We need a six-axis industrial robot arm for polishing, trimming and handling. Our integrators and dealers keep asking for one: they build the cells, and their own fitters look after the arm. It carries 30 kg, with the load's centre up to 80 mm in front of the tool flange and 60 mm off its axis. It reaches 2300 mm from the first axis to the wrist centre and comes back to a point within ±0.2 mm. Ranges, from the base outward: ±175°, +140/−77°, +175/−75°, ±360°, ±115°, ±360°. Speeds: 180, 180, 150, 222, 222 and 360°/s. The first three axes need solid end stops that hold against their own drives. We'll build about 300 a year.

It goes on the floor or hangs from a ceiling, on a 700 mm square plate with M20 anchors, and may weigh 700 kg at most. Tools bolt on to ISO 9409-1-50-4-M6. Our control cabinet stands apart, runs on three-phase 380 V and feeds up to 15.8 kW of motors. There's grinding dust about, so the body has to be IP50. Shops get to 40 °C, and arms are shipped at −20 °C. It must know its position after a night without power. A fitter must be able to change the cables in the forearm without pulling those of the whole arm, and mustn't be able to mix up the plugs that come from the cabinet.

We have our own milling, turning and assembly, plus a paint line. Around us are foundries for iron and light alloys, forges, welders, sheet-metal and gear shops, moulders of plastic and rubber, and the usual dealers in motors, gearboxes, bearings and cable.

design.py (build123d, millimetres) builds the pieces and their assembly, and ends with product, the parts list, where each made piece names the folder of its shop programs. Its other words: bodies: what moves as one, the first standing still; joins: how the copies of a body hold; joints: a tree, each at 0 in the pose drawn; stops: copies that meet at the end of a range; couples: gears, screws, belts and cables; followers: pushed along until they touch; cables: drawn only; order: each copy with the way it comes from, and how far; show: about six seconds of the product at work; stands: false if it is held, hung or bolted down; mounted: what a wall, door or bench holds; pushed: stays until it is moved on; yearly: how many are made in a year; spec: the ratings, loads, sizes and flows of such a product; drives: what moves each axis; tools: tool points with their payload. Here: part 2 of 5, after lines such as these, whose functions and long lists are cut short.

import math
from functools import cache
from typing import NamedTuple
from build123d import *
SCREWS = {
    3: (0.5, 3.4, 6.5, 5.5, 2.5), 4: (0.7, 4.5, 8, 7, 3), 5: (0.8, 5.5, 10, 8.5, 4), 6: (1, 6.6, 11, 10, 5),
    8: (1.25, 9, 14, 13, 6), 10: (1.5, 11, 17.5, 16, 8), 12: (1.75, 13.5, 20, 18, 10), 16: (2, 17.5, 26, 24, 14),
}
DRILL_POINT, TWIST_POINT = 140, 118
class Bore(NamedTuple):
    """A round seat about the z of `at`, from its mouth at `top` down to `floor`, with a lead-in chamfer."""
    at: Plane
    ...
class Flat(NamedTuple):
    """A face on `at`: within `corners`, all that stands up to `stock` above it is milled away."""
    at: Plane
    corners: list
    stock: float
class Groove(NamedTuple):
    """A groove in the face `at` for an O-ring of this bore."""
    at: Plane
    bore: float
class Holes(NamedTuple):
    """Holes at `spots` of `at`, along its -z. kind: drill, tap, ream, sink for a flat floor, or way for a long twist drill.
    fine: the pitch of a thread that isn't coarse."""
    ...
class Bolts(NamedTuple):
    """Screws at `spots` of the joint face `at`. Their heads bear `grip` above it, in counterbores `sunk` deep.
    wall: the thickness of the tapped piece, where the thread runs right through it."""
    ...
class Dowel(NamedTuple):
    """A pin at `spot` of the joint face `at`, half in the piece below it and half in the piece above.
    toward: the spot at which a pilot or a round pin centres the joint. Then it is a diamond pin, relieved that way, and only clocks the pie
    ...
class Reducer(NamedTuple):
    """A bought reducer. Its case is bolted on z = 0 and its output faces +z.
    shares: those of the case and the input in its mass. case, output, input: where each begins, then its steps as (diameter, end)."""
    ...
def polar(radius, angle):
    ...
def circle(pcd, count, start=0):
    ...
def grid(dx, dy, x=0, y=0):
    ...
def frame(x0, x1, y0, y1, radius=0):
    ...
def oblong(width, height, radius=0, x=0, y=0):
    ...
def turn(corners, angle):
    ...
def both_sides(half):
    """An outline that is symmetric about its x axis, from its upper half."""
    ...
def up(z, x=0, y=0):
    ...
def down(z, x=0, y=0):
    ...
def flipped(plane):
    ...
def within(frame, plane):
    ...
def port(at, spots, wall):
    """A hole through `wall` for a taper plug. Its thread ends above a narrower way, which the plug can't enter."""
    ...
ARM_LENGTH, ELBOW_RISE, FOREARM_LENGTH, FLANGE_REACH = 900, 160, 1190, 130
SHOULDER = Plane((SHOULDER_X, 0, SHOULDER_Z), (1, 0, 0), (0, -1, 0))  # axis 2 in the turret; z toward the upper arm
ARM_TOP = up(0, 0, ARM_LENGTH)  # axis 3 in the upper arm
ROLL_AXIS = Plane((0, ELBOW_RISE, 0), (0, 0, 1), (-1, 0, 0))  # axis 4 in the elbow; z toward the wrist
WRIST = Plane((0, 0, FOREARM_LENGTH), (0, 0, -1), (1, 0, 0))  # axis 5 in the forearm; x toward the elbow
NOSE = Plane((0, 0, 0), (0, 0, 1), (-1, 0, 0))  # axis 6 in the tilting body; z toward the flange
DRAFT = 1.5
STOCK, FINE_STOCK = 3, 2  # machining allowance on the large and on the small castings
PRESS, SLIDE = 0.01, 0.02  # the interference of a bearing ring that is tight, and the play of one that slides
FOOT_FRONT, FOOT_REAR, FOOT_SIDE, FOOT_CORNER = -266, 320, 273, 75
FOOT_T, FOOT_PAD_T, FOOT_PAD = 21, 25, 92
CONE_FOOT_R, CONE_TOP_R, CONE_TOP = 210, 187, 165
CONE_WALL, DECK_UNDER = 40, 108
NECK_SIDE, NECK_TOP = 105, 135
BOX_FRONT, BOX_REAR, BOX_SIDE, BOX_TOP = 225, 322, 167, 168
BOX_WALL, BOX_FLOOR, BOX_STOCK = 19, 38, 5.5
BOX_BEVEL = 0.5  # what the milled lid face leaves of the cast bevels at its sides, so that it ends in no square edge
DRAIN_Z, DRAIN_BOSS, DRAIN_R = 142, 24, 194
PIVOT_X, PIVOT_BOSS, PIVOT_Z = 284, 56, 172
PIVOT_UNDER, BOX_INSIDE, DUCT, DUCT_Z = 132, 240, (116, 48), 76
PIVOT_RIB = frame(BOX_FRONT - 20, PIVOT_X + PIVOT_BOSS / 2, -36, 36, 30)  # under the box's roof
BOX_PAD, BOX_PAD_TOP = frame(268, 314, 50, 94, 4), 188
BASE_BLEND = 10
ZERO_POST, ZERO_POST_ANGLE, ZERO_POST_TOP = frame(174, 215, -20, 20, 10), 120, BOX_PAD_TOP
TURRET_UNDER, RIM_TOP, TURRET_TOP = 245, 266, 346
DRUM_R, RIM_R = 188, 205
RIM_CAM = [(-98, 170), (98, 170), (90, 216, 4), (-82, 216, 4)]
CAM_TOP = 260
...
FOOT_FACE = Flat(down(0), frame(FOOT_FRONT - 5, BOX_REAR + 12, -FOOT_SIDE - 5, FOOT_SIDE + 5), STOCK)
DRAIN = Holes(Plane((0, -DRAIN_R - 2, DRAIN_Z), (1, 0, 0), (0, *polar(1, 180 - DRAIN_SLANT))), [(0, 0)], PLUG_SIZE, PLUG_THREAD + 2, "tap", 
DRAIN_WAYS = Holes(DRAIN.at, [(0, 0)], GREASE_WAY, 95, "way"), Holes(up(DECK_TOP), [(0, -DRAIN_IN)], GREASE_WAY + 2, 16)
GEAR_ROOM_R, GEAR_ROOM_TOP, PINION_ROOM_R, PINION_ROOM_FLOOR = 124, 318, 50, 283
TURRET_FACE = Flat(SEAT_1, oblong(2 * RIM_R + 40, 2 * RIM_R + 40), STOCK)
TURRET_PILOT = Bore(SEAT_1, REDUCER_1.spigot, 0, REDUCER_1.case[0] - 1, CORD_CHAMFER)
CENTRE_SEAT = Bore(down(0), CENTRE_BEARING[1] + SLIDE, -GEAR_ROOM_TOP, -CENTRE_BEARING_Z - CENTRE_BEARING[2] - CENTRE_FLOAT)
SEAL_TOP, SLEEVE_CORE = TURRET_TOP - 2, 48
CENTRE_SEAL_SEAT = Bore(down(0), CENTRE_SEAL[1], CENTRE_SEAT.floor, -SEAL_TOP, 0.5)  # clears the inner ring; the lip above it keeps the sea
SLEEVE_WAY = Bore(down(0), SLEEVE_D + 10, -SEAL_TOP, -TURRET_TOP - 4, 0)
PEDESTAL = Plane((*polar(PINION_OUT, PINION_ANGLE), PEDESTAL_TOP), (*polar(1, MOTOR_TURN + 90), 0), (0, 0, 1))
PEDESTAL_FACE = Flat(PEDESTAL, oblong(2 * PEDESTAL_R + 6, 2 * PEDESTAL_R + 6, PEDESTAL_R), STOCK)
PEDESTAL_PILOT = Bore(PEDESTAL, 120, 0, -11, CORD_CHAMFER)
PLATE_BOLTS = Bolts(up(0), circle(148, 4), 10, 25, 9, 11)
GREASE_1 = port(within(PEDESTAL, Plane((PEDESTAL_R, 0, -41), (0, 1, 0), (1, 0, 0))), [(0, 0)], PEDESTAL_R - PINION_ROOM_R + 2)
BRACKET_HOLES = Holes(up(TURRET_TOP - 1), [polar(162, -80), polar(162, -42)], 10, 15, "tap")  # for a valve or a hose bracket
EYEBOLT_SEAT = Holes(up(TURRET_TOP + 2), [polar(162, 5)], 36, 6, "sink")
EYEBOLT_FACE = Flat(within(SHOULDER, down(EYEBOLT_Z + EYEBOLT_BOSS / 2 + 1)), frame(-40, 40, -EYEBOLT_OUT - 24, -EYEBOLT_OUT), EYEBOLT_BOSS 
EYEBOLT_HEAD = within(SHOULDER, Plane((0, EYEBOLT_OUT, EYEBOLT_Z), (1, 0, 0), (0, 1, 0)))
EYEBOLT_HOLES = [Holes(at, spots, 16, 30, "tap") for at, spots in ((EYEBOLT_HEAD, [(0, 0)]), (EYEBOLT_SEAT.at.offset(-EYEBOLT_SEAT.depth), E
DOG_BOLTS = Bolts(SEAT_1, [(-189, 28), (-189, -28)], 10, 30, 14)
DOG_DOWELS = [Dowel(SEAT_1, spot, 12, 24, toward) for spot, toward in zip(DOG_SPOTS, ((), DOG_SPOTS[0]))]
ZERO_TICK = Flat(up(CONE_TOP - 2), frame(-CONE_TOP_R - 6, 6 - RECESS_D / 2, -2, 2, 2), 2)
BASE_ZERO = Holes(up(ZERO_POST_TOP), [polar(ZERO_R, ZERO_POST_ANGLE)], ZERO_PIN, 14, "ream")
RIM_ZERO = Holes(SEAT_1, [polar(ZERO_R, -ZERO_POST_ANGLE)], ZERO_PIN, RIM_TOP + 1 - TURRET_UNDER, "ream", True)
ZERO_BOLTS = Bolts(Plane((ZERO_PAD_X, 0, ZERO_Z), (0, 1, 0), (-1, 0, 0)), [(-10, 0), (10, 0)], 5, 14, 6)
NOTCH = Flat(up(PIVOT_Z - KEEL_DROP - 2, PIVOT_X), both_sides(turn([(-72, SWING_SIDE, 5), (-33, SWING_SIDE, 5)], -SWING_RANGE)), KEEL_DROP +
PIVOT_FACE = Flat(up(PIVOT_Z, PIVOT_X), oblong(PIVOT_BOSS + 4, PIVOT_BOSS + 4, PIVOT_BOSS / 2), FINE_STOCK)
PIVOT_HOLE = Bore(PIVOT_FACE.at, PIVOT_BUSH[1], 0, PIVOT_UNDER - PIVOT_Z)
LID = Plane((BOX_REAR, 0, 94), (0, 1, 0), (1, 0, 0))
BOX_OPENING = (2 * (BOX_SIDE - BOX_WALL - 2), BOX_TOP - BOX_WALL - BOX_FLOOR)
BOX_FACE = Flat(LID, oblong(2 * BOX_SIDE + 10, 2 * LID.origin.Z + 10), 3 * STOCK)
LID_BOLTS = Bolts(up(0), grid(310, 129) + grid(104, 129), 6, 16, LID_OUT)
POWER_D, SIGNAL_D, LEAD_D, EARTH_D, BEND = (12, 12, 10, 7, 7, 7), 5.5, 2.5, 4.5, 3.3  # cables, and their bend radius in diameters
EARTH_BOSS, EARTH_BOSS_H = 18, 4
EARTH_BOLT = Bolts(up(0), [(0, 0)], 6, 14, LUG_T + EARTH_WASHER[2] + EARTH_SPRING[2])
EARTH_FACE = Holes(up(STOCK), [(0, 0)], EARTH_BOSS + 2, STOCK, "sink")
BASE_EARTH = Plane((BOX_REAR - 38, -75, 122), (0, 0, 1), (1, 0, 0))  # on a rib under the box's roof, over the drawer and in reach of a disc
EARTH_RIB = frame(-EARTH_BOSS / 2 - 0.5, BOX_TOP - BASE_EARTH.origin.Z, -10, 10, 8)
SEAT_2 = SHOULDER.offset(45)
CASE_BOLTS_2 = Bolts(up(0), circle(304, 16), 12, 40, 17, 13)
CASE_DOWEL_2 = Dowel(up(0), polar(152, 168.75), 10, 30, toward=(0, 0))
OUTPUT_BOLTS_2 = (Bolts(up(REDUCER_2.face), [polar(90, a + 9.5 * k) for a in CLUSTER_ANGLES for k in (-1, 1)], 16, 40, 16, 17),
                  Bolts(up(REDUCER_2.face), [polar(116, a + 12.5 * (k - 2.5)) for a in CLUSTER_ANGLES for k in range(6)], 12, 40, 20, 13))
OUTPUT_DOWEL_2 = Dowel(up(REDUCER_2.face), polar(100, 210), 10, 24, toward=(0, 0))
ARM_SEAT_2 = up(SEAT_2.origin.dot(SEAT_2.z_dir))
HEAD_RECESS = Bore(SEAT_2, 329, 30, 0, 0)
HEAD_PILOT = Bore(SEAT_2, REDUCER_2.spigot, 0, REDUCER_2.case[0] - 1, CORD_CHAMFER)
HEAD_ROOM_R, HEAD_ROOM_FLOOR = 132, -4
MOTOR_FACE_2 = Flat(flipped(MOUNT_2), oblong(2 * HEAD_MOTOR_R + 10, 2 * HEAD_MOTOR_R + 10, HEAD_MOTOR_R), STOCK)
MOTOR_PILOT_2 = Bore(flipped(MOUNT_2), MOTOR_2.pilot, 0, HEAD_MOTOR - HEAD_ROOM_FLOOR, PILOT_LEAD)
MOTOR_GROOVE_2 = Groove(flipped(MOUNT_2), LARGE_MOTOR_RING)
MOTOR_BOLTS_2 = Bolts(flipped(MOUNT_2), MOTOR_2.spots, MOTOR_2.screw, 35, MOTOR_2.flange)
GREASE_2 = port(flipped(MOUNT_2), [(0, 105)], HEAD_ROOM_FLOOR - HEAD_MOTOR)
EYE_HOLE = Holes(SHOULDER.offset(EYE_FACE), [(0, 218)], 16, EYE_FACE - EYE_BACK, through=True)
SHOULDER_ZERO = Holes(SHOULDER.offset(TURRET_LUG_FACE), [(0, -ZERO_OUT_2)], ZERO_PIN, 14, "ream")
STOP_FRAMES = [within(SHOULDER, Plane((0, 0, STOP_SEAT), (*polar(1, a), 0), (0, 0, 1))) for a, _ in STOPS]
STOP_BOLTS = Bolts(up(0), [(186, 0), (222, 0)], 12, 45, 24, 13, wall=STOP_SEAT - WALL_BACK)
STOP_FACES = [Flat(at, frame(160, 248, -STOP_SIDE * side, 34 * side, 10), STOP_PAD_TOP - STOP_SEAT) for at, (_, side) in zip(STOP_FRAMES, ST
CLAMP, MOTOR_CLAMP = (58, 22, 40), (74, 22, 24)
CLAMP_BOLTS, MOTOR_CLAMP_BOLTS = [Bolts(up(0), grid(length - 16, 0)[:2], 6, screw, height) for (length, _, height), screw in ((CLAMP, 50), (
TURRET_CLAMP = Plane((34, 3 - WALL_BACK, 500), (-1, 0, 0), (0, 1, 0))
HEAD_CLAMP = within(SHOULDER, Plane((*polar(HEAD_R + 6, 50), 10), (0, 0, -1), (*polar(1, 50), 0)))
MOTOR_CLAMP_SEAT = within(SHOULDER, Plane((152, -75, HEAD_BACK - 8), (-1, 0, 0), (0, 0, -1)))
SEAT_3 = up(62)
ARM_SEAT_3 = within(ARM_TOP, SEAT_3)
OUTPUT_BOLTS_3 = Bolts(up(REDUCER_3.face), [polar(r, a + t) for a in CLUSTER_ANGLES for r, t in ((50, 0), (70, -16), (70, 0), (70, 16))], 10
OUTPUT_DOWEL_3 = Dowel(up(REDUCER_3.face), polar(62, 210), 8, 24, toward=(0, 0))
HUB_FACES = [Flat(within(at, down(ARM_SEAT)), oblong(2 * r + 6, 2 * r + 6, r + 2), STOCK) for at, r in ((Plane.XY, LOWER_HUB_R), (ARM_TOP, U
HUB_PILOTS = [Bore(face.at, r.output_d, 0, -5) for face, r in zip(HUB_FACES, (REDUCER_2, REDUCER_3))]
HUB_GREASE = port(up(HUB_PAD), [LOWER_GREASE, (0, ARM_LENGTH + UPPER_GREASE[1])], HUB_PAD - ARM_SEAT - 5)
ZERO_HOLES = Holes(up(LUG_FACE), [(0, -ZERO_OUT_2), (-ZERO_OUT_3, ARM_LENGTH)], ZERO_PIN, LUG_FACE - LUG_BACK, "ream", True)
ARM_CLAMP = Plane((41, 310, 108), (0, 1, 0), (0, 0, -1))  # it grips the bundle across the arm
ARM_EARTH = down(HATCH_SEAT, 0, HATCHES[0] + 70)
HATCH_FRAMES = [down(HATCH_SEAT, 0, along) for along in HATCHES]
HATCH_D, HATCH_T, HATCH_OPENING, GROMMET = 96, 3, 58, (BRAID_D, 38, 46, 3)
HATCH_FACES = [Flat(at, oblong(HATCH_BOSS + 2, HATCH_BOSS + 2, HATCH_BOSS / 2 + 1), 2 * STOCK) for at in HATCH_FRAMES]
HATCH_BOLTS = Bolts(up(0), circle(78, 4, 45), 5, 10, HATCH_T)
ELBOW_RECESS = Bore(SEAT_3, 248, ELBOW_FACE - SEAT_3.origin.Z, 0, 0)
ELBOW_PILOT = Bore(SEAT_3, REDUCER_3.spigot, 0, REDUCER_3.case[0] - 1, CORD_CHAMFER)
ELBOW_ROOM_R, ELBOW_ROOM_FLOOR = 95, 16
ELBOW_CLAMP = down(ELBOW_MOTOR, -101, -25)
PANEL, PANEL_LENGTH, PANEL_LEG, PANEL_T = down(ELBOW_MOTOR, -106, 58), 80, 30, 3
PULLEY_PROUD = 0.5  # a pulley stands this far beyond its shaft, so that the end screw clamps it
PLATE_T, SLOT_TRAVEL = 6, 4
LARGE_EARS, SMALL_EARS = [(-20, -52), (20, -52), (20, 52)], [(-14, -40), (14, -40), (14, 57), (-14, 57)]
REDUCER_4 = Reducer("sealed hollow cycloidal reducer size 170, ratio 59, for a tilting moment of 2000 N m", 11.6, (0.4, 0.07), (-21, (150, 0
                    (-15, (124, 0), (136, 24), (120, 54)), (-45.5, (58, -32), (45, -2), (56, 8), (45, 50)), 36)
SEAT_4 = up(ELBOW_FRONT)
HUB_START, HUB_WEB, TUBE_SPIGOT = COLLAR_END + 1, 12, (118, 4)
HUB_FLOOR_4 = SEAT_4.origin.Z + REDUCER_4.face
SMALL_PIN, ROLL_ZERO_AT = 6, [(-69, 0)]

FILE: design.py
# The reducer's grease goes in at one side of the hub, and out at the other
HUB_PORT_ANGLES, HUB_PORT_IN, HUB_PORT_Z, SMALL_PLUG_SIZE, SMALL_WAY = (-15, 165), 38, HUB_FLOOR_4 + HUB_WEB / 2, 6, 4
HUB_PORTS = [Holes(Plane((*polar(HUB_D / 2, a), HUB_PORT_Z), (0, 0, 1), (*polar(1, a), 0)), [(0, 0)], SMALL_PLUG_SIZE, 8, "tap") for a in HUB_PORT_ANGLES]
ROLL_OUTPUT_WAYS = Holes(up(REDUCER_4.face), [polar(HUB_PORT_IN, a) for a in HUB_PORT_ANGLES], SMALL_WAY, REDUCER_4.face - REDUCER_4.output[0], through=True)
HUB_WAYS = [Holes(hole.at, hole.spots, SMALL_WAY, HUB_D / 2 - HUB_PORT_IN + 3, "way") for hole in HUB_PORTS]
HUB_WAYS += [Holes(down(HUB_FLOOR_4), [(x, -y) for x, y in ROLL_OUTPUT_WAYS.spots], SMALL_WAY, HUB_WEB / 2)]
GUARD_D, GUARD_BORE, GUARD_SEAT, GUARD_COLLAR, GUARD_START = 33, 28, 36, (60, 4), 165
GUARD_BOLTS = Bolts(up(HUB_FLOOR_4 + HUB_WEB), circle(49, 3), 4, 10, GUARD_COLLAR[1])
BUSH_LIP, BUSH_R, BUSH_ANGLES, BUSH_TURN = 2.5, 7.5, (225, 315, 135, 45), -90
BUSH_HOLES = [(*polar(BUSH_R, angle), d) for angle, d in zip(BUSH_ANGLES, (POWER_D[4], SIGNAL_D, POWER_D[5], SIGNAL_D))]
# The wrist's cables twist along the axis between the two bushes, in a smooth liner that turns with the tube.
# They lie in a slack wave (along the axis, and how far round), which gives the 2 mm that a whole turn takes
LINER_ROOM, LINER_SPIGOT = 4, 12  # the liner grows into this room when hot, and stays on the guard's spigot when cold
LINER_D, LINER_WALL, LINER_START, LINER_END = 40, 2, HUB_FLOOR_4 + HUB_WEB + GUARD_COLLAR[1], TUBE_END - BUSH_LIP - LINER_ROOM
LINER_RING, LINER_RING_Z = (LINER_D - 1, 52, 10), TUBE_END - 22  # of foam, squeezed between the liner and the tube's neck
LAY_R, LAY = 12, ((430, 90), (560, 0), (690, -135))
MOTOR_4_AT = (-68, -17, 145)
MOUNT_4 = within(ROLL_AXIS, Plane(MOTOR_4_AT, (-1, 0, 0), (0, 0, 1)))
BULKHEAD, BULKHEAD_FRONT = MOTOR_4_AT[2] + PLATE_T, 161
PLATE_BOLTS_4 = Bolts(down(PLATE_T), [(x, -y) for x, y in LARGE_EARS], 5, 16, PLATE_T)
PLATE_SEAT_4 = Flat(down(-20), frame(-BULKHEAD, -BULKHEAD + 26, -216, -70, 11), 98)
BELT_ROOM_D, BELT_ROOM, CABLE_HOLE, PULLEY_HOLE = 144, frame(-198, -BULKHEAD_FRONT, 103, 183, 8), 44, (60, 54)
BUSH_START = BULKHEAD - STOCK
BELT_WINDOW = down(BELT_CASE_SIDE, -179, ELBOW_RISE + MOTOR_4_AT[1])
BELT_COVER, BELT_COVER_T = (52, 124), 3
BELT_FACE = Flat(BELT_WINDOW, oblong(BELT_COVER[0] + 10, BELT_COVER[1] + 10), STOCK)
BELT_COVER_BOLTS = Bolts(up(0), grid(26, 106), 5, 10, BELT_COVER_T)
ELBOW_ROOM = [(-BULKHEAD + STOCK, 84, 160, 239, 80), (-125, 70, 150, 229, 77), (-100, 70, 145, 214, 70), (-78, 80, 135, 192, 57), (-60, 90, 130, 168, 40)]
BAY, BAY_FLOOR = frame(-BULKHEAD + STOCK, 200, -200, 220, 6), -3
ROLL_PULLEY_FACE, ROLL_PULLEY_SPIGOT = SEAT_4.origin.Z + REDUCER_4.input[0], (40, 3)
ROLL_PULLEY_BOLTS = Bolts(down(0), circle(47, 6), 4, 20, 11, 5)
ROLL_INPUT_TAPS = ROLL_PULLEY_BOLTS.on(up(REDUCER_4.input[0])).tapped
TUBE_PILOT, ADAPTER_BORE, ADAPTER_SPIGOT = 82, 50, (96, 4)
ADAPTER_FRONT = FOREARM_LENGTH - WRIST_REAR
ADAPTER_BOLTS = Bolts(up(TUBE_END), circle(68, 8, 22.5), 8, 30, 16, 14)
ADAPTER_RECESS = Bore(down(0), TUBE_PILOT, -ADAPTER_REAR, -TUBE_END)
ADAPTER_DOWEL = Dowel(up(TUBE_END), (34, 0), 6, 16)
ADAPTER_BUSH_SEAT = Bore(up(0), CABLE_HOLE, TUBE_END + BULKHEAD_FRONT - BUSH_START, TUBE_END, 0)  # a second bush keeps the twist off the wrist's plugs
ADAPTER_WAY = Bore(up(0), ADAPTER_BORE, ADAPTER_FRONT + ADAPTER_SPIGOT[1], ADAPTER_BUSH_SEAT.top, 4)
TUBE_TAPS = Holes(Plane((0, TUBE_BOSS_TOP, 0), (1, 0, 0), (0, 1, 0)), [(0, -z) for z in TUBE_BOSSES], 6, 8, "tap")

# ---------------------------------------------------------------- axis 5
WRIST_RIM, WRIST_BOSS, WEB_FACE, POCKET_FLOOR, WRIST_END_WALL = 8, 13, 61, 63, 18
MOTOR_ROOM = frame(SLOT_END + WRIST_RIM, WRIST_REAR - WRIST_END_WALL, WRIST_RIM - WRIST_R, WRIST_R - WRIST_RIM, 6)
MOTOR_ROOM_SIDE, WRIST_CABLE_HOLE = 46, 84
MOTOR_WINDOW = [(174, -44, 3), (327, -44, 3), (327, 39, 3), (264, 39, 2), (264, 44, 2), (230, 44, 3), (230, 61, 3), (189, 61, 3), (189, 44, 3), (174, 44, 3)]
WRIST_BOLTS = Bolts(down(ADAPTER_FRONT), grid(80, 96), 10, 45, ADAPTER_FRONT - ADAPTER_REAR, wall=WRIST_END_WALL)
WRIST_DOWEL = Dowel(down(ADAPTER_FRONT), (0, 56), 6, 16)
FOREARM_IN_WRIST = Plane(WRIST.location.inverse())
WRIST_END = Plane((WRIST_REAR, 0, 0), (0, 0, 1), (1, 0, 0))
WRIST_END_FACE = Flat(WRIST_END, oblong(2 * WRIST_SIDE + 10, 2 * WRIST_R + 10), 2 * FINE_STOCK)
WRIST_PILOT = Bore(WRIST_END, ADAPTER_SPIGOT[0], 0, -ADAPTER_SPIGOT[1] - 1)
SIDES = (up(0), down(0))
RIM_FACES = [Flat(side.offset(WRIST_SIDE), frame(-WRIST_R - 5, WRIST_REAR + 10, -WRIST_R - 5, WRIST_R + 5), FINE_STOCK) for side in SIDES]
COVER_BOLTS = Bolts(up(WRIST_SIDE), [(-COVER_SCREW_OUT, 0)] + [(x, y) for x in COVER_SCREW_X for y in (COVER_SCREW_OUT, -COVER_SCREW_OUT)], 5, 16, 6)
COVER_WALL, SCALLOPS = 4, (26, 20)  # at the front, and along the sides
COVER_FACE = Flat(down(0), RIM_FACES[0].corners, FINE_STOCK)
COVER_HOLES = Holes(down(0), COVER_BOLTS.spots, SCREWS[COVER_BOLTS.size][1], COVER_BOLTS.grip - GASKET_T, through=True)
COVER_SCALLOPS = [Holes(up(COVER_DEPTH), spots, d, COVER_DEPTH - COVER_HOLES.depth, "sink") for spots, d in zip((COVER_BOLTS.spots[:1], COVER_BOLTS.spots[1:]), SCALLOPS)]
REDUCER_5 = Reducer("strain wave reducer size 25, ratio 80", 2, (0.29, 0.1), (-12, (110, 0), (90, 8)), (-8, (84, 2), (76, 8.5), (86, 27)),
                    (-30, (14, -12.5), (20, -6), (40, 0), (30, 20)))
SEAT_5 = down(WEB_FACE)
CASE_BOLTS_5 = Bolts(down(0), circle(100, 12, 15), 4, 20, 12, wall=WEB_FACE - SLOT_SIDE)
INPUT_TAP_5 = Holes(down(REDUCER_5.input[0]), [(0, 0)], END_SCREWS[14], 13, "tap")
OUTPUT_BOLTS_5 = Bolts(up(REDUCER_5.face), circle(62, 12, 15), 5, 16, 8)
CHEEK_SEATS = [Bore(side, 112, POCKET_FLOOR, WEB_FACE, 0) for side in SIDES]
BEVEL_SPIGOT, BEVEL_FLANGE = 80, (110, 8)
CHEEK_BORES = [Bore(side, d, WEB_FACE, SLOT_SIDE, 0.5) for side, d in zip(SIDES, (REDUCER_5.case[-1][0], BEVEL_SPIGOT))]
BELT_PLANE = WEB_FACE - REDUCER_5.input[0] + PULLEY_PROUD  # the outer face of the wrist's pulleys
MOUNT_5 = up(BELT_PLANE - PULLEY_PROUD - MOTOR_5.shaft_length, 218.7)  # the centres suit belts of 580 and 730
MOUNT_6 = Plane((293.5, -12, -WEB_FACE), (-1, 0, 0), (0, 0, -1))
PLATE_SEATS = (Flat(MOUNT_5, [(-33, -62, 5), (31, -62, 5), (45, -42, 5), (45, 42, 5), (31, 62, 5), (-33, 62, 5), (-45, 42, 5), (-45, -42, 5)], 8),
               Flat(MOUNT_6, [(-27, -50, 5), (24, -50, 5), (35, -31, 5), (35, 52, 5), (25, 66, 5), (-27, 66, 5), (-32.5, 52, 5), (-32.5, -31, 5)], 3))
PLATE_BOLTS_5 = Bolts(MOUNT_5, LARGE_EARS, 5, 16, PLATE_T, wall=MOUNT_5.origin.Z - MOTOR_ROOM_SIDE)
PLATE_BOLTS_6 = Bolts(MOUNT_6, SMALL_EARS, 5, 16, PLATE_T, wall=WEB_FACE - MOTOR_ROOM_SIDE)
# Zero: with the far cover off, a pin goes through the cheek into a rib on the tilting body. A plug in a boss between the belt's runs seals the hole
TILT_RIB, TILT_ZERO_AT, ZERO_BOSS, ZERO_BOSS_TOP = frame(50, 80, -10, 10, 9), [(70, 0)], 20, 78
ZERO_PLUG, ZERO_WAY = port(SIDES[1].offset(ZERO_BOSS_TOP), TILT_ZERO_AT, ZERO_BOSS_TOP - SLOT_SIDE)
CHEEK_ZERO = ZERO_PLUG, ZERO_WAY._replace(d=SMALL_PIN, kind="ream")
TILT_ZERO = Holes(SIDES[1].offset(DRUM_SIDE), TILT_ZERO_AT, SMALL_PIN, 10, "ream")

# ---------------------------------------------------------------- axis 6
REDUCER_6 = Reducer("strain wave reducer size 20, ratio 50", 1, (0.58, 0.07), (-21, (70, 0), (NOSE_D, 12), (70, 14)), (-8, (60, 6), (54, 20)),
                    (-50, (12, -32), (18, -14), (30, -9), (18, 4)))
SEAT_6 = up(NOSE_FACE)
CASE_BOLTS_6 = Bolts(up(0), circle(88, 8, 22.5), 4, 30, 20)
NOSE_DOWEL = Dowel(up(6), (-44, 0), 4, 28)  # through the case, into the tilting body and the cap
OUTPUT_BOLTS_6 = Bolts(up(REDUCER_6.face), circle(42, 8, 22.5), 4, 45, 38, 6)
MITRE_TEETH, MITRE_BACK, MITRE_FACE, MITRE_HUB, MITRE_BORE, MITRE_SCREW_Z = 20, 34, 9, 30, 12, 28
MITRE_SCREW = (4, 6)
MITRE_KEY_TOP = MITRE_BORE / 2 + KEYS[MITRE_BORE][1] - KEYS[MITRE_BORE][2]
MITRE_TAP = Holes(Plane((MITRE_HUB / 2, 0, MITRE_SCREW_Z), (0, 0, 1), (1, 0, 0)), [(0, 0)], MITRE_SCREW[0], MITRE_HUB / 2 - MITRE_KEY_TOP, "tap", True)
TILT_BEARING, TILT_BEARING_Z, SHAFT_BEARING, SHAFT_RING = (60, 78, 10), 38, (15, 32, 9), 20
SHAFT_BEARINGS, SHAFT_TIP = (36.5, 64.5), 16
SHAFT_KEY, SHAFT_KEYS = 12, ((MITRE_BORE, 25), (MOTOR_6.shaft, 82))
SHAFT_END_TAP = Holes(up(BELT_PLANE - PULLEY_PROUD), [(0, 0)], END_SCREWS[14], 12, "tap")
BEVEL_BOLTS = Bolts(up(WEB_FACE), circle(96, 6, 30), 5, 16, BEVEL_FLANGE[1], wall=WEB_FACE - SLOT_SIDE)
BEVEL_SHOULDER, BEVEL_BOSS, BEVEL_CLEAR, TILT_FLOAT = 65, 44, 28, 0.5
TILT_WALL = WEB_FACE - REDUCER_5.face
TILT_PILOT = Bore(up(0), REDUCER_5.output_d, DRUM_SIDE, TILT_WALL)
TILT_BEARING_SEAT = Bore(down(0), TILT_BEARING[1] - PRESS, DRUM_SIDE, TILT_BEARING_Z)  # the inner ring slides on the bevel housing, with room to float
TILT_ROOM = Bore(down(0), 73, TILT_BEARING_Z, OUTPUT_BOLTS_5.grip - TILT_WALL, 0)
TILT_GREASE = port(Plane((0, DRUM_D / 2, 0), (1, 0, 0), (0, 1, 0)), [(0, 0)], (DRUM_D - TILT_ROOM.d) / 2 + 1)  # for the mitre gears
NOSE_END = Flat(NOSE.offset(NOSE_FACE), oblong(NOSE_D + 6, NOSE_D + 6, NOSE_D / 2), FINE_STOCK)
NOSE_PILOT = Bore(NOSE, REDUCER_6.spigot, NOSE_FACE, NOSE_FACE + REDUCER_6.case[0] - 1)
NOSE_WAY = Bore(NOSE, 48, NOSE_PILOT.floor, 20, 0)
CAP_START, CAP_FLANGE_END, CAP_BORE, CAP_SEAL = NOSE_FACE + 12, NOSE_FACE + CASE_BOLTS_6.grip, 56, (50, 58, 4)
CAP_HOLES = Holes(up(CAP_FLANGE_END), CASE_BOLTS_6.spots, SCREWS[CASE_BOLTS_6.size][1], CAP_FLANGE_END - CAP_START, through=True)
FLANGE_START, FLANGE_SPIGOT = NOSE_FACE + REDUCER_6.face, (20, 3)
OUTPUT_PILOT_6 = Bore(up(REDUCER_6.face), FLANGE_SPIGOT[0], 0, -FLANGE_SPIGOT[1] - 0.5, 0.5)
# Zero: a pin lies in a notch of the flange and one of the cap
NOTCH_W, NOTCH_ROOT, NOTCH_ANGLE, CAP_NOTCH = 4, 30.5, 135, 10
# The tool face is to ISO 9409-1-50-4-M6; behind its rim of 63 the flange is wider, for the zero notch
TOOL_RECESS, TOOL_RIM = (31.5, 6), (63, 8)
TOOL_TAPS = Holes(up(FLANGE_REACH), circle(50, 4), 6, 10, "tap")
TOOL_DOWEL = Holes(up(FLANGE_REACH), [polar(25, 45)], 6, 8, "ream")


# ---------------------------------------------------------------- modelling aids
def segments(corners):
    """A closed outline through (x, y) or (x, y, radius), as lines (a, b) and arcs (a, middle, b)."""
    points, bends = [Vector(c[0], c[1]) for c in corners], []
    for k, p in enumerate(points):
        radius = corners[k][2] if len(corners[k]) > 2 else 0
        if not radius:
            bends.append((p,))
            continue
        a, b = (points[k - 1] - p).normalized(), (points[(k + 1) % len(points)] - p).normalized()
        half = math.acos(max(-1, min(1, a.dot(b)))) / 2
        leg = radius / math.tan(half)
        bends.append((p + a * leg, p + (a + b).normalized() * (radius / math.sin(half) - radius), p + b * leg))
    out = []
    for bend, following in zip(bends, bends[1:] + bends[:1]):
        out += [bend] * (len(bend) > 1) + [(bend[-1], following[0])] * ((bend[-1] - following[0]).length > 1e-6)
    return out


def outline(corners, at=Plane.XY):
    edges = [(Edge.make_line if len(s) == 2 else Edge.make_three_point_arc)(*s) for s in segments(corners)]
    return at * Face(Wire(edges))


def prism(corners, z0, z1, at=Plane.XY, draft=0, mode=Mode.ADD):
    """An outline extruded from z0 to z1; with draft it narrows toward z1."""
    base = at.offset(z0) if z1 > z0 else flipped(at.offset(z0))
    corners = corners if z1 > z0 else [(x, -y, *rest) for x, y, *rest in corners]
    if sum(a[0] * b[1] - b[0] * a[1] for a, b in zip(corners, corners[1:] + corners[:1])) < 0:
        corners = corners[::-1]
    return extrude(outline(corners, base), abs(z1 - z0), base.z_dir, taper=draft, mode=mode)


def turned(profile, at=Plane.XY, mode=Mode.ADD):
    """A profile of (radius, z) or (radius, z, corner radius), revolved about the z of `at`."""
    return revolve(outline(profile, Plane(at.origin, at.x_dir, -at.y_dir)), Axis(at.origin, at.z_dir), mode=mode)


def boss(d, z0, z1, at=Plane.XY, draft=0, edge=0, mode=Mode.ADD):
    """A cylinder from z0 to z1; with draft it widens toward z0."""
    return turned([(0, z0), (d / 2 + abs(z1 - z0) * math.tan(math.radians(draft)), z0), (d / 2, z1, edge), (0, z1)], at, mode)


def ring(inner, outer, z0, z1, at=Plane.XY, mode=Mode.ADD):
    return turned(frame(inner / 2, outer / 2, z0, z1), at, mode)


def blend(at, radius, z0, z1):
    """A fillet along the z of `at`, in the corner between the faces that run along its x and its y."""
    far, sunk = radius + 1, -0.2
    prism([(-2, -2), (far, -2), (far, sunk), (sunk, sunk, radius), (sunk, far), (-2, far)], z0, z1, at)


def hull(a, ra, b, rb, at=Plane.XY):
    """The face that two circles span."""
    a, b = Vector(*a), Vector(*b)
    way, spread = math.degrees(math.atan2(b.Y - a.Y, b.X - a.X)), math.degrees(math.acos((ra - rb) / (b - a).length))
    first = [a + Vector(*polar(ra, way + t)) for t in (spread, 180, -spread)]
    second = [b + Vector(*polar(rb, way + t)) for t in (-spread, 0, spread)]
    edges = [Edge.make_three_point_arc(*first), Edge.make_line(first[2], second[0]), Edge.make_three_point_arc(*second), Edge.make_line(second[2], first[0])]
    return at * Face(Wire(edges))


def cutters(f):
    """The solids that a machined feature takes away."""
    if isinstance(f, Bolts):
        return cutters(f.cleared) + (cutters(f.sinks) if f.sunk else [])
    if isinstance(f, Flat):
        return [prism(f.corners, 0, f.stock, f.at, mode=Mode.PRIVATE)]
    if isinstance(f, Groove):
        return [ring(f.bore, f.bore + 2 * CORD_CHAMFER, -CORD_SUNK, 0, f.at, Mode.PRIVATE)]
    if isinstance(f, Bore):
        r = f.d / 2
        mouth = [(r, f.top - f.lead), (r + f.lead, f.top)] if f.lead else [(r, f.top)]
        return [turned([(0, f.floor), (r, f.floor), *mouth, (0, f.top)], f.at, Mode.PRIVATE)]
    d, depth = f.pilot
    floor = [(0, -f.depth)]
    if not f.through and f.kind != "sink":
        floor = [(d / 2, -f.depth), (d / 2, -depth)] * (d < f.d) + [(0, -depth - d / 2 / math.tan(math.radians((TWIST_POINT if f.kind == "way" else DRILL_POINT) / 2)))]
    tool = turned([(0, 0), (f.d / 2, 0), (f.d / 2, -f.depth), *floor], mode=Mode.PRIVATE)
    return [f.at.location * Pos(x, y) * tool for x, y in f.spots]


def cut(*features):
    """Takes machined features off the part that is being built."""
    add([tool for feature in features for tool in cutters(feature)], mode=Mode.SUBTRACT)


# ---------------------------------------------------------------- outer bodies of the castings, with their machining stock
@cache
def base_body():
    with BuildPart() as body:
        prism(frame(FOOT_FRONT, FOOT_REAR, -FOOT_SIDE, FOOT_SIDE, FOOT_CORNER), -STOCK, FOOT_PAD_T, draft=DRAFT)
        # The foot is lower between its four corner pads
        prism(frame(FOOT_FRONT + FOOT_PAD, FOOT_REAR - FOOT_PAD, -2 * FOOT_SIDE, 2 * FOOT_SIDE), FOOT_PAD_T, FOOT_T, draft=30, mode=Mode.SUBTRACT)
        prism(frame(2 * FOOT_FRONT, 2 * FOOT_REAR, FOOT_PAD - FOOT_SIDE, FOOT_SIDE - FOOT_PAD), FOOT_PAD_T, FOOT_T, draft=30, mode=Mode.SUBTRACT)
        turned([(0, 0), (CONE_FOOT_R + 16, 0), (CONE_FOOT_R + 16, FOOT_T), (CONE_FOOT_R, FOOT_T, 14), (CONE_TOP_R, CONE_TOP, 3), (0, CONE_TOP)])
        flare = NECK_SIDE + 2 * BASE_BLEND
        prism(both_sides([(0, NECK_SIDE), (BOX_FRONT + 0.5, NECK_SIDE, BASE_BLEND), (BOX_FRONT + 0.5, flare), (BOX_FRONT + BOX_WALL, flare)]), 0, NECK_TOP, draft=DRAFT)
        prism(both_sides([(BOX_REAR + BOX_STOCK, BOX_SIDE - BOX_STOCK - BOX_BEVEL), (BOX_REAR - BOX_BEVEL, BOX_SIDE), (BOX_FRONT, BOX_SIDE, 10)]), -STOCK, BOX_TOP, draft=1)
        fillet(body.faces().sort_by(Axis.Z)[-1].edges().sort_by(Axis.X)[:-3], 4)
        boss(PIVOT_BOSS, BOX_TOP - 1, PIVOT_Z + FINE_STOCK, up(0, PIVOT_X), draft=10)
        for side in (up(0), down(0)):
            prism(BOX_PAD, side.z_dir.Z * (BOX_TOP - 1), side.z_dir.Z * BOX_PAD_TOP, side, DRAFT)
        for way in (1, -1):
            blend(Plane((0, way * (NECK_SIDE - 0.8), FOOT_T), (0, way, 0), (way, 0, 0)), BASE_BLEND, way * CONE_TOP_R / 2, way * (BOX_FRONT + 5))
        prism(turn(ZERO_POST, ZERO_POST_ANGLE), FOOT_T - 1, ZERO_POST_TOP, draft=DRAFT)
        prism(oblong(DRAIN_BOSS, 2 * DRAIN_BOSS, 5, 0, DRAIN_BOSS - DRAIN_R - 1), DRAIN_Z - 35, DRAIN_Z + DRAIN_BOSS / 2, draft=DRAFT)
    return body.part

@cache
def turret_body():
    side = Plane.XZ
    with BuildPart() as body:
        turned([(0, TURRET_UNDER - STOCK), (RIM_R, TURRET_UNDER - STOCK), (RIM_R, RIM_TOP - 2, 3), (DRUM_R, RIM_TOP + 1, 5), (DRUM_R, TURRET_TOP - 3, 4), (0, TURRET_TOP + 4)])
        for angle in (0, 180):
            prism(turn(RIM_CAM, angle), TURRET_UNDER - STOCK, CAM_TOP)
        turned([(0, TURRET_UNDER + 8), (PEDESTAL_R - 30, TURRET_UNDER + 8), (PEDESTAL_R, RIM_TOP + 12, 10), (PEDESTAL_R, PEDESTAL_TOP + STOCK), (0, PEDESTAL_TOP + STOCK)], up(0, *polar(PINION_OUT, PINION_ANGLE)))
        # The wall that carries the shoulder, with its window and pads
        add(turret_wall())
        for pad in WALL_PADS:
            prism(pad, WALL_FACE - 1, WALL_FACE + WALL_PAD_H, side, draft=15)
        prism(GUSSET, *GUSSET_X, Plane.YZ)
        for way in (1, -1):
            prism(HEAD_FOOT, 0, way * HEAD_FOOT_SIDE, side, DRAFT)
        turned([(0, HEAD_MOTOR - STOCK), (HEAD_MOTOR_R, HEAD_MOTOR - STOCK), (HEAD_MOTOR_R + 8, HEAD_BACK - 6, 6), (HEAD_R + 1, HEAD_BACK, 10), (HEAD_R + 2, 0), (HEAD_R, WALL_FACE, 3), (0, WALL_FACE)], SHOULDER)
        prism(oblong(*ZERO_PAD, 4), -10, 0, ZERO_BOLTS.at, DRAFT)
        for (length, width, _), at, depth in ((CLAMP, TURRET_CLAMP, 4), (CLAMP, HEAD_CLAMP, 22), (MOTOR_CLAMP, MOTOR_CLAMP_SEAT, 22)):
            prism(oblong(length + 6, width + 6, 4), -depth, 0, at, DRAFT)
        prism(EYE, EYE_BACK, EYE_FACE, SHOULDER, DRAFT)
        boss(EYEBOLT_BOSS, EYEBOLT_ROOT - EYEBOLT_OUT, STOCK, EYEBOLT_HEAD, edge=8)
        prism(turn(TURRET_LUG, 270), WALL_BACK, TURRET_LUG_FACE, SHOULDER, DRAFT)
        for angle, side in STOPS:
            for pad in (STOP_PAD, [(x, side * y, r) for x, y, r in STOP_LEDGE]):
                prism(turn(pad, angle), WALL_BACK, STOP_PAD_TOP, SHOULDER, DRAFT)
    return body.part


def turret_wall():
    with BuildPart() as wall:
        prism(WALL, WALL_BACK, WALL_FACE, Plane.XZ, DRAFT)
        blend(Plane((0, -WALL_FACE, TURRET_TOP - 2.5), (0, -1, 0), (-1, 0, 0)), WALL_BLEND, -WALL[1][0] + 12, -WALL[0][0] - 2)
        prism(WINDOW, WALL_FACE + 2 * WALL_BLEND, WALL_BACK, Plane.XZ, DRAFT, Mode.SUBTRACT)
    return wall.part


def arm_section(along, width, flat, back, knee, wall=0):
    """The upper arm's faceted section, or that of its hollow."""
    lean, edge = math.tan(math.radians(DRAFT)), max(ARM_EDGE - wall, 8)
    width, low, high = width - wall, knee + wall / 2, ARM_EAVE - wall / 2
    half = [(back + wall, width - 1.1 * (low - back - wall) - 4, edge), (low, width - lean * (ARM_PARTING - low), edge), (ARM_PARTING, width),
            (high, width - lean * (high - ARM_PARTING), edge), (ARM_FACE - wall, flat - wall / 2, edge)]
    return outline(both_sides(half), Plane((0, along, 0), (0, 0, 1), (0, 1, 0)))


@cache
def arm_body():
    lean = math.tan(math.radians(1))
    with BuildPart() as body:
        loft([arm_section(*row) for row in ARM_ROWS])
        for r, at in ((LOWER_HUB_R, Plane.XY), (UPPER_HUB_R, ARM_TOP)):
            turned([(0, ARM_SEAT - STOCK), (r - lean * (ARM_PARTING - ARM_SEAT), ARM_SEAT - STOCK), (r, ARM_PARTING), (r - 1, ARM_EAVE + 3), (0, ARM_EAVE + 3)], at)
        # Both hubs are cut off on a slant, and pocketed down to their bolting floors
        (y0, z0), (y1, z1) = LOWER_SLANT
        prism([(y0, z0), (y1, z1), (y0, z1)], -200, 200, Plane.YZ, mode=Mode.SUBTRACT)
        (y0, z0), (y1, z1) = UPPER_SLANT
        prism([(y0, z0), (y1, z1), (y1 + 100, z1), (y1 + 100, z0)], -200, 200, Plane.YZ, mode=Mode.SUBTRACT)
        turned([(0, HUB_FLOOR), (LOWER_POCKET_R, HUB_FLOOR, 6), (LOWER_POCKET_R + 3, ARM_FACE + 10), (0, ARM_FACE + 10)], mode=Mode.SUBTRACT)
        loft([hull((0, ARM_LENGTH), UPPER_POCKET_R + wider, (0, along), r, up(z)) for (along, r), wider, z in zip(POCKET_TAIL, (0, 5), (HUB_FLOOR, ARM_FACE + 2))], ruled=True, mode=Mode.SUBTRACT)
        for cluster, grease, at in ((LOWER_CLUSTER, LOWER_GREASE, Plane.XY), (UPPER_CLUSTER, UPPER_GREASE, ARM_TOP)):
            for angle in CLUSTER_ANGLES:
                prism(turn(cluster, angle), HUB_FLOOR - 1, HUB_PAD, at, draft=10)
            boss(GREASE_BOSS, HUB_FLOOR - 1, HUB_PAD, within(at, up(0, *grease)), draft=10)
        for pad, height in ARM_PADS:
            prism(pad, ARM_FACE - 2, ARM_FACE + height, draft=4)
        # Zero lugs, stop dogs, and the bosses of the cable hatches, the earth lug and the harness clamp
        prism(turn(LOWER_LUG, 270), LUG_FACE, LUG_BACK, draft=DRAFT)
        prism(turn(UPPER_LUG, 180), LUG_FACE, LUG_BACK, ARM_TOP, DRAFT)
        prism(turn(LOWER_DOG, 90), HUB_FLOOR - 10, DOG_TIP, draft=DRAFT)
        for heading, flank, end, tip, width in UPPER_DOGS:
            back = flank + math.copysign(width, flank)
            for start, face in ((UPPER_DOG_START, tip), (UPPER_HUB_R / 2, LUG_BACK)):
                prism(turn(frame(start, end, flank, back, 3), heading), LUG_FACE, face, ARM_TOP, DRAFT)
        for along in HATCHES:
            boss(HATCH_BOSS, HATCH_SEAT + 20, HATCH_SEAT - STOCK, up(0, 0, along), draft=5)
        boss(EARTH_BOSS - 2, -20, FINE_STOCK, ARM_EARTH, draft=10)
        prism(oblong(CLAMP[0] + 8, CLAMP[1] + 8, 5), -48, 0, ARM_CLAMP, DRAFT)
    return body.part


def elbow_section(x, low, mid, high, side):
    """Two half ellipses that meet at the widest line."""
    edges = []
    for tip in (high, low):
        points = [Vector(x, mid + (tip - mid) * math.sin(t), side * math.cos(t)) for t in (k * math.pi / 12 for k in range(13))]
        edges.append(Edge.make_spline(points, [Vector(0, way * (tip - mid) * math.pi / 12, 0) for way in (1, -1)], parameters=list(range(13)), scale=False))
    return Face(Wire(edges))


@cache
def elbow_drum():
    back = ELBOW_MOTOR - STOCK
    with BuildPart() as drum:
        turned([(0, back), (ELBOW_MOTOR_R, back), (ELBOW_R + 1, ELBOW_WAIST, 30), (ELBOW_R, ELBOW_FACE, 3), (0, ELBOW_FACE)])
    return drum.part


@cache
def elbow_body():
    with BuildPart() as body:
        loft([elbow_section(*row) for row in ELBOW_ROWS])
        prism(BELT_CASE, 0, BELT_CASE_SIDE - STOCK, draft=DRAFT)
        # The far side is open: a bay for both motors
        prism(BAY, BAY_FLOOR, 2 * BELT_CASE_SIDE, mode=Mode.SUBTRACT)
        add(elbow_drum())
        prism(oblong(CLAMP[0] + 4, CLAMP[1] + 4, 4), -ELBOW_WAIST, STOCK, ELBOW_CLAMP)
        prism(oblong(CLAMP[0] + 4, PANEL_LEG + 2, 4, 2, PANEL_LEG / 2 + 1), -8, STOCK, PANEL)
        half, top = ELBOW_PAD
        for x in ELBOW_PADS:
            for way in (1, -1):
                prism(frame(x - half, x + half, ELBOW_RISE + top - 30, ELBOW_RISE + top + 1, 4), 0, way * ELBOW_PAD_SIDE, draft=DRAFT)
        boss(GREASE_BOSS - 2, ELBOW_FACE - 5, ELBOW_BOSS_FACE, up(0, *ELBOW_BOSS), draft=10)
        prism(turn(ELBOW_LUG, 180), ELBOW_LUG_BACK, ELBOW_LUG_FACE, draft=DRAFT)
        prism(turn(ELBOW_TAB, ELBOW_TAB_ANGLE), 30, ELBOW_LUG_FACE, draft=DRAFT)
    return body.part


@cache
def tube_body():
    with BuildPart() as body:
        start, rim = TUBE_BORE[0][1], HUB_D / 2 + FINE_STOCK
        turned([(0, start), (rim, start), (rim, TUBE[0][1]), *TUBE, (0, TUBE[-1][1])])
        for z in TUBE_BOSSES:
            boss(TUBE_BOSS - 1, 42, TUBE_BOSS_TOP, Plane((0, 0, z), (1, 0, 0), (0, 1, 0)), draft=5, edge=2)
    return body.part


def wrist_outline(inset=0, rear=0, corner=0):
    r = WRIST_R - inset
    return [(-r, -r, r), (WRIST_REAR - rear, -r, corner), (WRIST_REAR - rear, r, corner), (-r, r, r)]


@cache
def wrist_body():
    with BuildPart() as body:
        for way in (1, -1):
            prism(wrist_outline(-1.4, -1.5 - FINE_STOCK), 0, way * (WRIST_SIDE + FINE_STOCK), draft=1)
            for x in WRIST_PADS:
                prism(oblong(WRIST_PAD[0], 2 * (WRIST_R + WRIST_PAD_H + 1), 3, x), 0, way * WRIST_PAD[1] / 2, draft=3)
        prism(frame(-2 * WRIST_R, SLOT_END, -SLOT_SIDE, SLOT_SIDE, 10), -100, 100, Plane.XZ, mode=Mode.SUBTRACT)
    return body.part


@cache
def cover_body():
    with BuildPart() as body:
        loft([outline(wrist_outline(a, b), up(z)) for a, b, z in ((0, 0, -FINE_STOCK), (0.3, 0.3, COVER_LIP), (COVER_BAND, 3, COVER_DEPTH))], ruled=True)
    return body.part


@cache
def tilt_body():
    with BuildPart() as body:
        turned([(0, -DRUM_SIDE), (DRUM_D / 2 - 1, -DRUM_SIDE, 4), (DRUM_D / 2, 0), (DRUM_D / 2 - 1, DRUM_SIDE, 4), (0, DRUM_SIDE)])
        boss(NOSE_D, 0, NOSE_FACE + FINE_STOCK, NOSE)
        prism(TILT_RIB, 0, -DRUM_SIDE, draft=DRAFT)
    return body.part


# ---------------------------------------------------------------- rooms in the castings, as cored
def cored(seat, floor=None):
    """The room that a casting leaves for a seat that is bored later: part of a profile, from its floor to its mouth."""
    r = seat.d / 2 - STOCK
    return [(r, seat.floor + STOCK if floor is None else floor), (r, seat.top + STOCK)]


@cache
def base_room():
    with BuildPart() as room:
        turned([(0, -STOCK), (CONE_FOOT_R - CONE_WALL + 4, -STOCK), (CONE_TOP_R - CONE_WALL + 8, DECK_UNDER, 14), (DECK_HOLE / 2, DECK_UNDER), (DECK_HOLE / 2, DECK_TOP + STOCK),
                (BASE_PILOT.d / 2 - STOCK, DECK_TOP + STOCK), (BASE_PILOT.d / 2 - STOCK, RECESS_FLOOR + STOCK), (RECESS_D / 2 - STOCK, RECESS_FLOOR + STOCK, 3), (RECESS_D / 2 - STOCK + 0.5, CONE_TOP), (0, CONE_TOP)])
        prism(oblong(*DUCT, 10, 0, DUCT_Z), 100, BOX_REAR - 20, Plane.YZ)
        prism(frame(-BOX_OPENING[0] / 2, BOX_OPENING[0] / 2, BOX_FLOOR, BOX_TOP - BOX_WALL, 6), BOX_INSIDE, BOX_REAR + 3 * STOCK, Plane.YZ)
        prism(PIVOT_RIB, BOX_TOP, PIVOT_UNDER, draft=DRAFT, mode=Mode.SUBTRACT)
        prism(EARTH_RIB, BOX_INSIDE - BASE_EARTH.origin.X, -EARTH_BOSS_H, BASE_EARTH, mode=Mode.SUBTRACT)
        boss(EARTH_BOSS - 2, -EARTH_BOSS_H, FINE_STOCK, BASE_EARTH, draft=10, mode=Mode.SUBTRACT)
    return room.part


@cache
def gear_room():
    z, top = TURRET_UNDER, 2 - SLEEVE_WAY.floor
    pilot, bearing, seal = TURRET_PILOT.d / 2 - STOCK, CENTRE_SEAT.d / 2 - STOCK, SLEEVE_CORE / 2
    with BuildPart() as room:
        turned([(0, z - STOCK), (pilot, z - STOCK), (pilot, z - TURRET_PILOT.floor - STOCK), (GEAR_ROOM_R, z - TURRET_PILOT.floor - STOCK), (GEAR_ROOM_R, GEAR_ROOM_TOP, 5),
                (bearing, GEAR_ROOM_TOP), (bearing, -CENTRE_SEAT.floor - STOCK), (seal, -CENTRE_SEAT.floor - STOCK), (seal, top), (0, top)])
        turned([(0, PINION_ROOM_FLOOR - PEDESTAL_TOP), (PINION_ROOM_R, PINION_ROOM_FLOOR - PEDESTAL_TOP, 4), (PINION_ROOM_R, STOCK), (0, STOCK)], PEDESTAL)
    return room.part


@cache
def head_room():
    back, floor = (z - ARM_SEAT_2.origin.Z for z in (HEAD_MOTOR - STOCK, HEAD_ROOM_FLOOR))
    hole = MOTOR_2.pilot / 2 - STOCK
    with BuildPart() as room:
        turned([(0, back), (hole, back), (hole, floor), (HEAD_ROOM_R, floor, 6), (HEAD_ROOM_R, HEAD_PILOT.floor + STOCK), *cored(HEAD_PILOT),
                (HEAD_RECESS.d / 2 - STOCK, STOCK), (HEAD_RECESS.d / 2 - STOCK, HEAD_RECESS.top + STOCK + 1), (0, HEAD_RECESS.top + STOCK + 1)], SEAT_2)
    return room.part


@cache
def arm_room():
    first, last = ARM_HOLLOW
    with BuildPart() as room:
        loft([arm_section(*row, wall=ARM_WALL) for row in ARM_ROWS[1:-1]])
        prism([(first, 120), (last + 45, 120), (last + 45, 160), (last - 12, ARM_FACE), (first + 16, ARM_FACE), (first - 8, 200)], -200, 200, Plane.YZ, mode=Mode.INTERSECT)
        for at in HATCH_FRAMES:
            boss(HATCH_OPENING, -50, STOCK, at)
    return room.part


@cache
def belt_room():
    with BuildPart() as room:
        turned([(0, BULKHEAD_FRONT), (BELT_ROOM_D / 2, BULKHEAD_FRONT, 5), (BELT_ROOM_D / 2, ELBOW_FRONT + STOCK), (0, ELBOW_FRONT + STOCK)], ROLL_AXIS)
        prism(BELT_ROOM, 0, BELT_CASE_SIDE - STOCK)
        boss(CABLE_HOLE, BUSH_START, BULKHEAD_FRONT + 1, ROLL_AXIS)
        prism(oblong(*PULLEY_HOLE, 24), PLATE_T - STOCK, 2 * PLATE_T + 10, MOUNT_4)
    return room.part


@cache
def elbow_room():
    back, floor = ELBOW_MOTOR - STOCK - SEAT_3.origin.Z, ELBOW_ROOM_FLOOR - SEAT_3.origin.Z
    hole, mouth = MOTOR_3.pilot / 2 - STOCK, ELBOW_RECESS.d / 2 - STOCK
    with BuildPart() as room:
        turned([(0, back), (hole, back), (hole, floor), (ELBOW_ROOM_R, floor, 6), (ELBOW_ROOM_R, ELBOW_PILOT.floor + STOCK), *cored(ELBOW_PILOT),
                (mouth, STOCK), (mouth, ELBOW_RECESS.top + 1), (0, ELBOW_RECESS.top + 1)], SEAT_3)
    return room.part


@cache
def dome_room():
    with BuildPart() as room:
        loft([elbow_section(*row) for row in ELBOW_ROOM])
        add(elbow_drum(), mode=Mode.SUBTRACT)
    return room.part


@cache
def wrist_room():
    with BuildPart() as room:
        prism(MOTOR_ROOM, -MOTOR_ROOM_SIDE, MOTOR_ROOM_SIDE)
        prism(MOTOR_WINDOW, -POCKET_FLOOR, POCKET_FLOOR)
        boss(WRIST_CABLE_HOLE, -WRIST_END_WALL - 1, 2 * FINE_STOCK, WRIST_END)
        for seat in CHEEK_BORES:
            boss(seat.d - 2 * FINE_STOCK, SLOT_SIDE, POCKET_FLOOR, seat.at)
    return room.part


# ---------------------------------------------------------------- the castings as they leave the foundry
@cache
def base_casting():
    with BuildPart() as casting:
        add(base_body())
        add(base_room(), mode=Mode.SUBTRACT)
    return casting.part


@cache
def turret_casting():
    with BuildPart() as casting:
        add(turret_body())
        add([gear_room(), head_room()], mode=Mode.SUBTRACT)
    return casting.part


@cache
def arm_casting():
    with BuildPart() as casting:
        add(arm_body())
        add(arm_room(), mode=Mode.SUBTRACT)
    return casting.part


@cache
def elbow_casting():
    with BuildPart() as casting:
        add(elbow_body())
        for room in (belt_room(), dome_room(), elbow_room()):
            add(room, mode=Mode.SUBTRACT)
    return casting.part


@cache
def tube_casting():
    with BuildPart() as casting:
        add(tube_body())
        turned([(0, TUBE_BORE[0][1]), *TUBE_BORE, (0, TUBE_BORE[-1][1])], mode=Mode.SUBTRACT)
    return casting.part


@cache
def wrist_casting():
    with BuildPart() as casting:
        add(wrist_body())
        for side in SIDES:
            prism(wrist_outline(WRIST_RIM - 0.6, WRIST_END_WALL - 2, 6), WRIST_SIDE + FINE_STOCK, POCKET_FLOOR, side, DRAFT, Mode.SUBTRACT)
            for spot in COVER_BOLTS.spots:
                boss(WRIST_BOSS, POCKET_FLOOR - 1, WRIST_SIDE + FINE_STOCK, within(side, up(0, *spot)), DRAFT)
        boss(ZERO_BOSS, POCKET_FLOOR - 1, ZERO_BOSS_TOP, within(SIDES[1], up(0, *TILT_ZERO_AT[0])), DRAFT)
        add(wrist_room(), mode=Mode.SUBTRACT)
    return casting.part


@cache
def cover_room():
    with BuildPart() as room:
        loft([outline(wrist_outline(a, b, 3), up(z)) for a, b, z in ((7, 6, -FINE_STOCK), (7.3, 6.3, COVER_LIP), (COVER_BAND + 1, 8, COVER_DEPTH - COVER_WALL))], ruled=True)
        for scallops in COVER_SCALLOPS:
            for spot in scallops.spots:
                boss(scallops.d + 7, COVER_DEPTH, -FINE_STOCK, up(0, *spot), draft=3, mode=Mode.SUBTRACT)
    return room.part


@cache
def cover_casting():
    with BuildPart() as casting:
        add(cover_body())
        add(cover_room(), mode=Mode.SUBTRACT)
    return casting.part


@cache
def tilt_casting():
    with BuildPart() as casting:
        add(tilt_body())
        boss(TILT_ROOM.d - 10, DRUM_SIDE, TILT_ROOM.floor + STOCK, TILT_ROOM.at, draft=2, mode=Mode.SUBTRACT)
        boss(TILT_PILOT.d - 6, DRUM_SIDE, TILT_WALL + STOCK, draft=3, mode=Mode.SUBTRACT)
    return casting.part


# ---------------------------------------------------------------- cast and machined pieces
def make_base():
    with BuildPart() as part:
        add(base_casting())
        cut(FOOT_FACE, ANCHOR_HOLES)
        cut(BASE_RECESS, BASE_PILOT, OUTPUT_BOLTS_1.on(SEAT_1), OUTPUT_DOWEL_1.on(SEAT_1).above, DRAIN, *DRAIN_WAYS, BASE_ZERO, ZERO_TICK)
        cut(PIVOT_FACE, PIVOT_HOLE, NOTCH, BOX_FACE, LID_BOLTS.on(LID).tapped, EARTH_FACE.on(BASE_EARTH), EARTH_BOLT.on(BASE_EARTH).tapped)
    return part.part


def make_turret():
    with BuildPart() as part:
        add(turret_casting())
        # Axis 1
        cut(TURRET_FACE, TURRET_PILOT, CENTRE_SEAT, CENTRE_SEAL_SEAT, SLEEVE_WAY, CASE_BOLTS_1.on(SEAT_1).tapped, CASE_DOWEL_1.on(SEAT_1).below)
        cut(DOG_BOLTS.tapped, *[pin.below for pin in DOG_DOWELS], RIM_ZERO, ZERO_BOLTS.tapped)
        cut(PEDESTAL_FACE, PEDESTAL_PILOT, PLATE_BOLTS.on(PEDESTAL).tapped, *GREASE_1, BRACKET_HOLES)
        # Axis 2
        cut(HEAD_RECESS, HEAD_PILOT, CASE_BOLTS_2.on(SEAT_2).tapped, CASE_DOWEL_2.on(SEAT_2).below, SHOULDER_ZERO)
        cut(*STOP_FACES, *[STOP_BOLTS.on(at).tapped for at in STOP_FRAMES])
        cut(MOTOR_FACE_2, MOTOR_PILOT_2, MOTOR_GROOVE_2, MOTOR_BOLTS_2.tapped, *GREASE_2)
        # Hoisting and harness
        cut(EYE_HOLE, EYEBOLT_FACE, EYEBOLT_SEAT, *EYEBOLT_HOLES)
        cut(*[CLAMP_BOLTS.on(at).tapped for at in (TURRET_CLAMP, HEAD_CLAMP)], MOTOR_CLAMP_BOLTS.on(MOTOR_CLAMP_SEAT).tapped)
    return part.part

def make_upper_arm():
    with BuildPart() as part:
        add(arm_casting())
        cut(*HUB_FACES, *HUB_PILOTS, *HUB_GREASE, ZERO_HOLES)
        cut(*[bolts.on(ARM_SEAT_2) for bolts in OUTPUT_BOLTS_2], OUTPUT_DOWEL_2.on(ARM_SEAT_2).above)
        cut(OUTPUT_BOLTS_3.on(ARM_SEAT_3), OUTPUT_DOWEL_3.on(ARM_SEAT_3).above)
        cut(*HATCH_FACES, *[HATCH_BOLTS.on(at).tapped for at in HATCH_FRAMES], CLAMP_BOLTS.on(ARM_CLAMP).tapped)
        cut(EARTH_FACE.on(ARM_EARTH), EARTH_BOLT.on(ARM_EARTH).tapped)
    return part.part
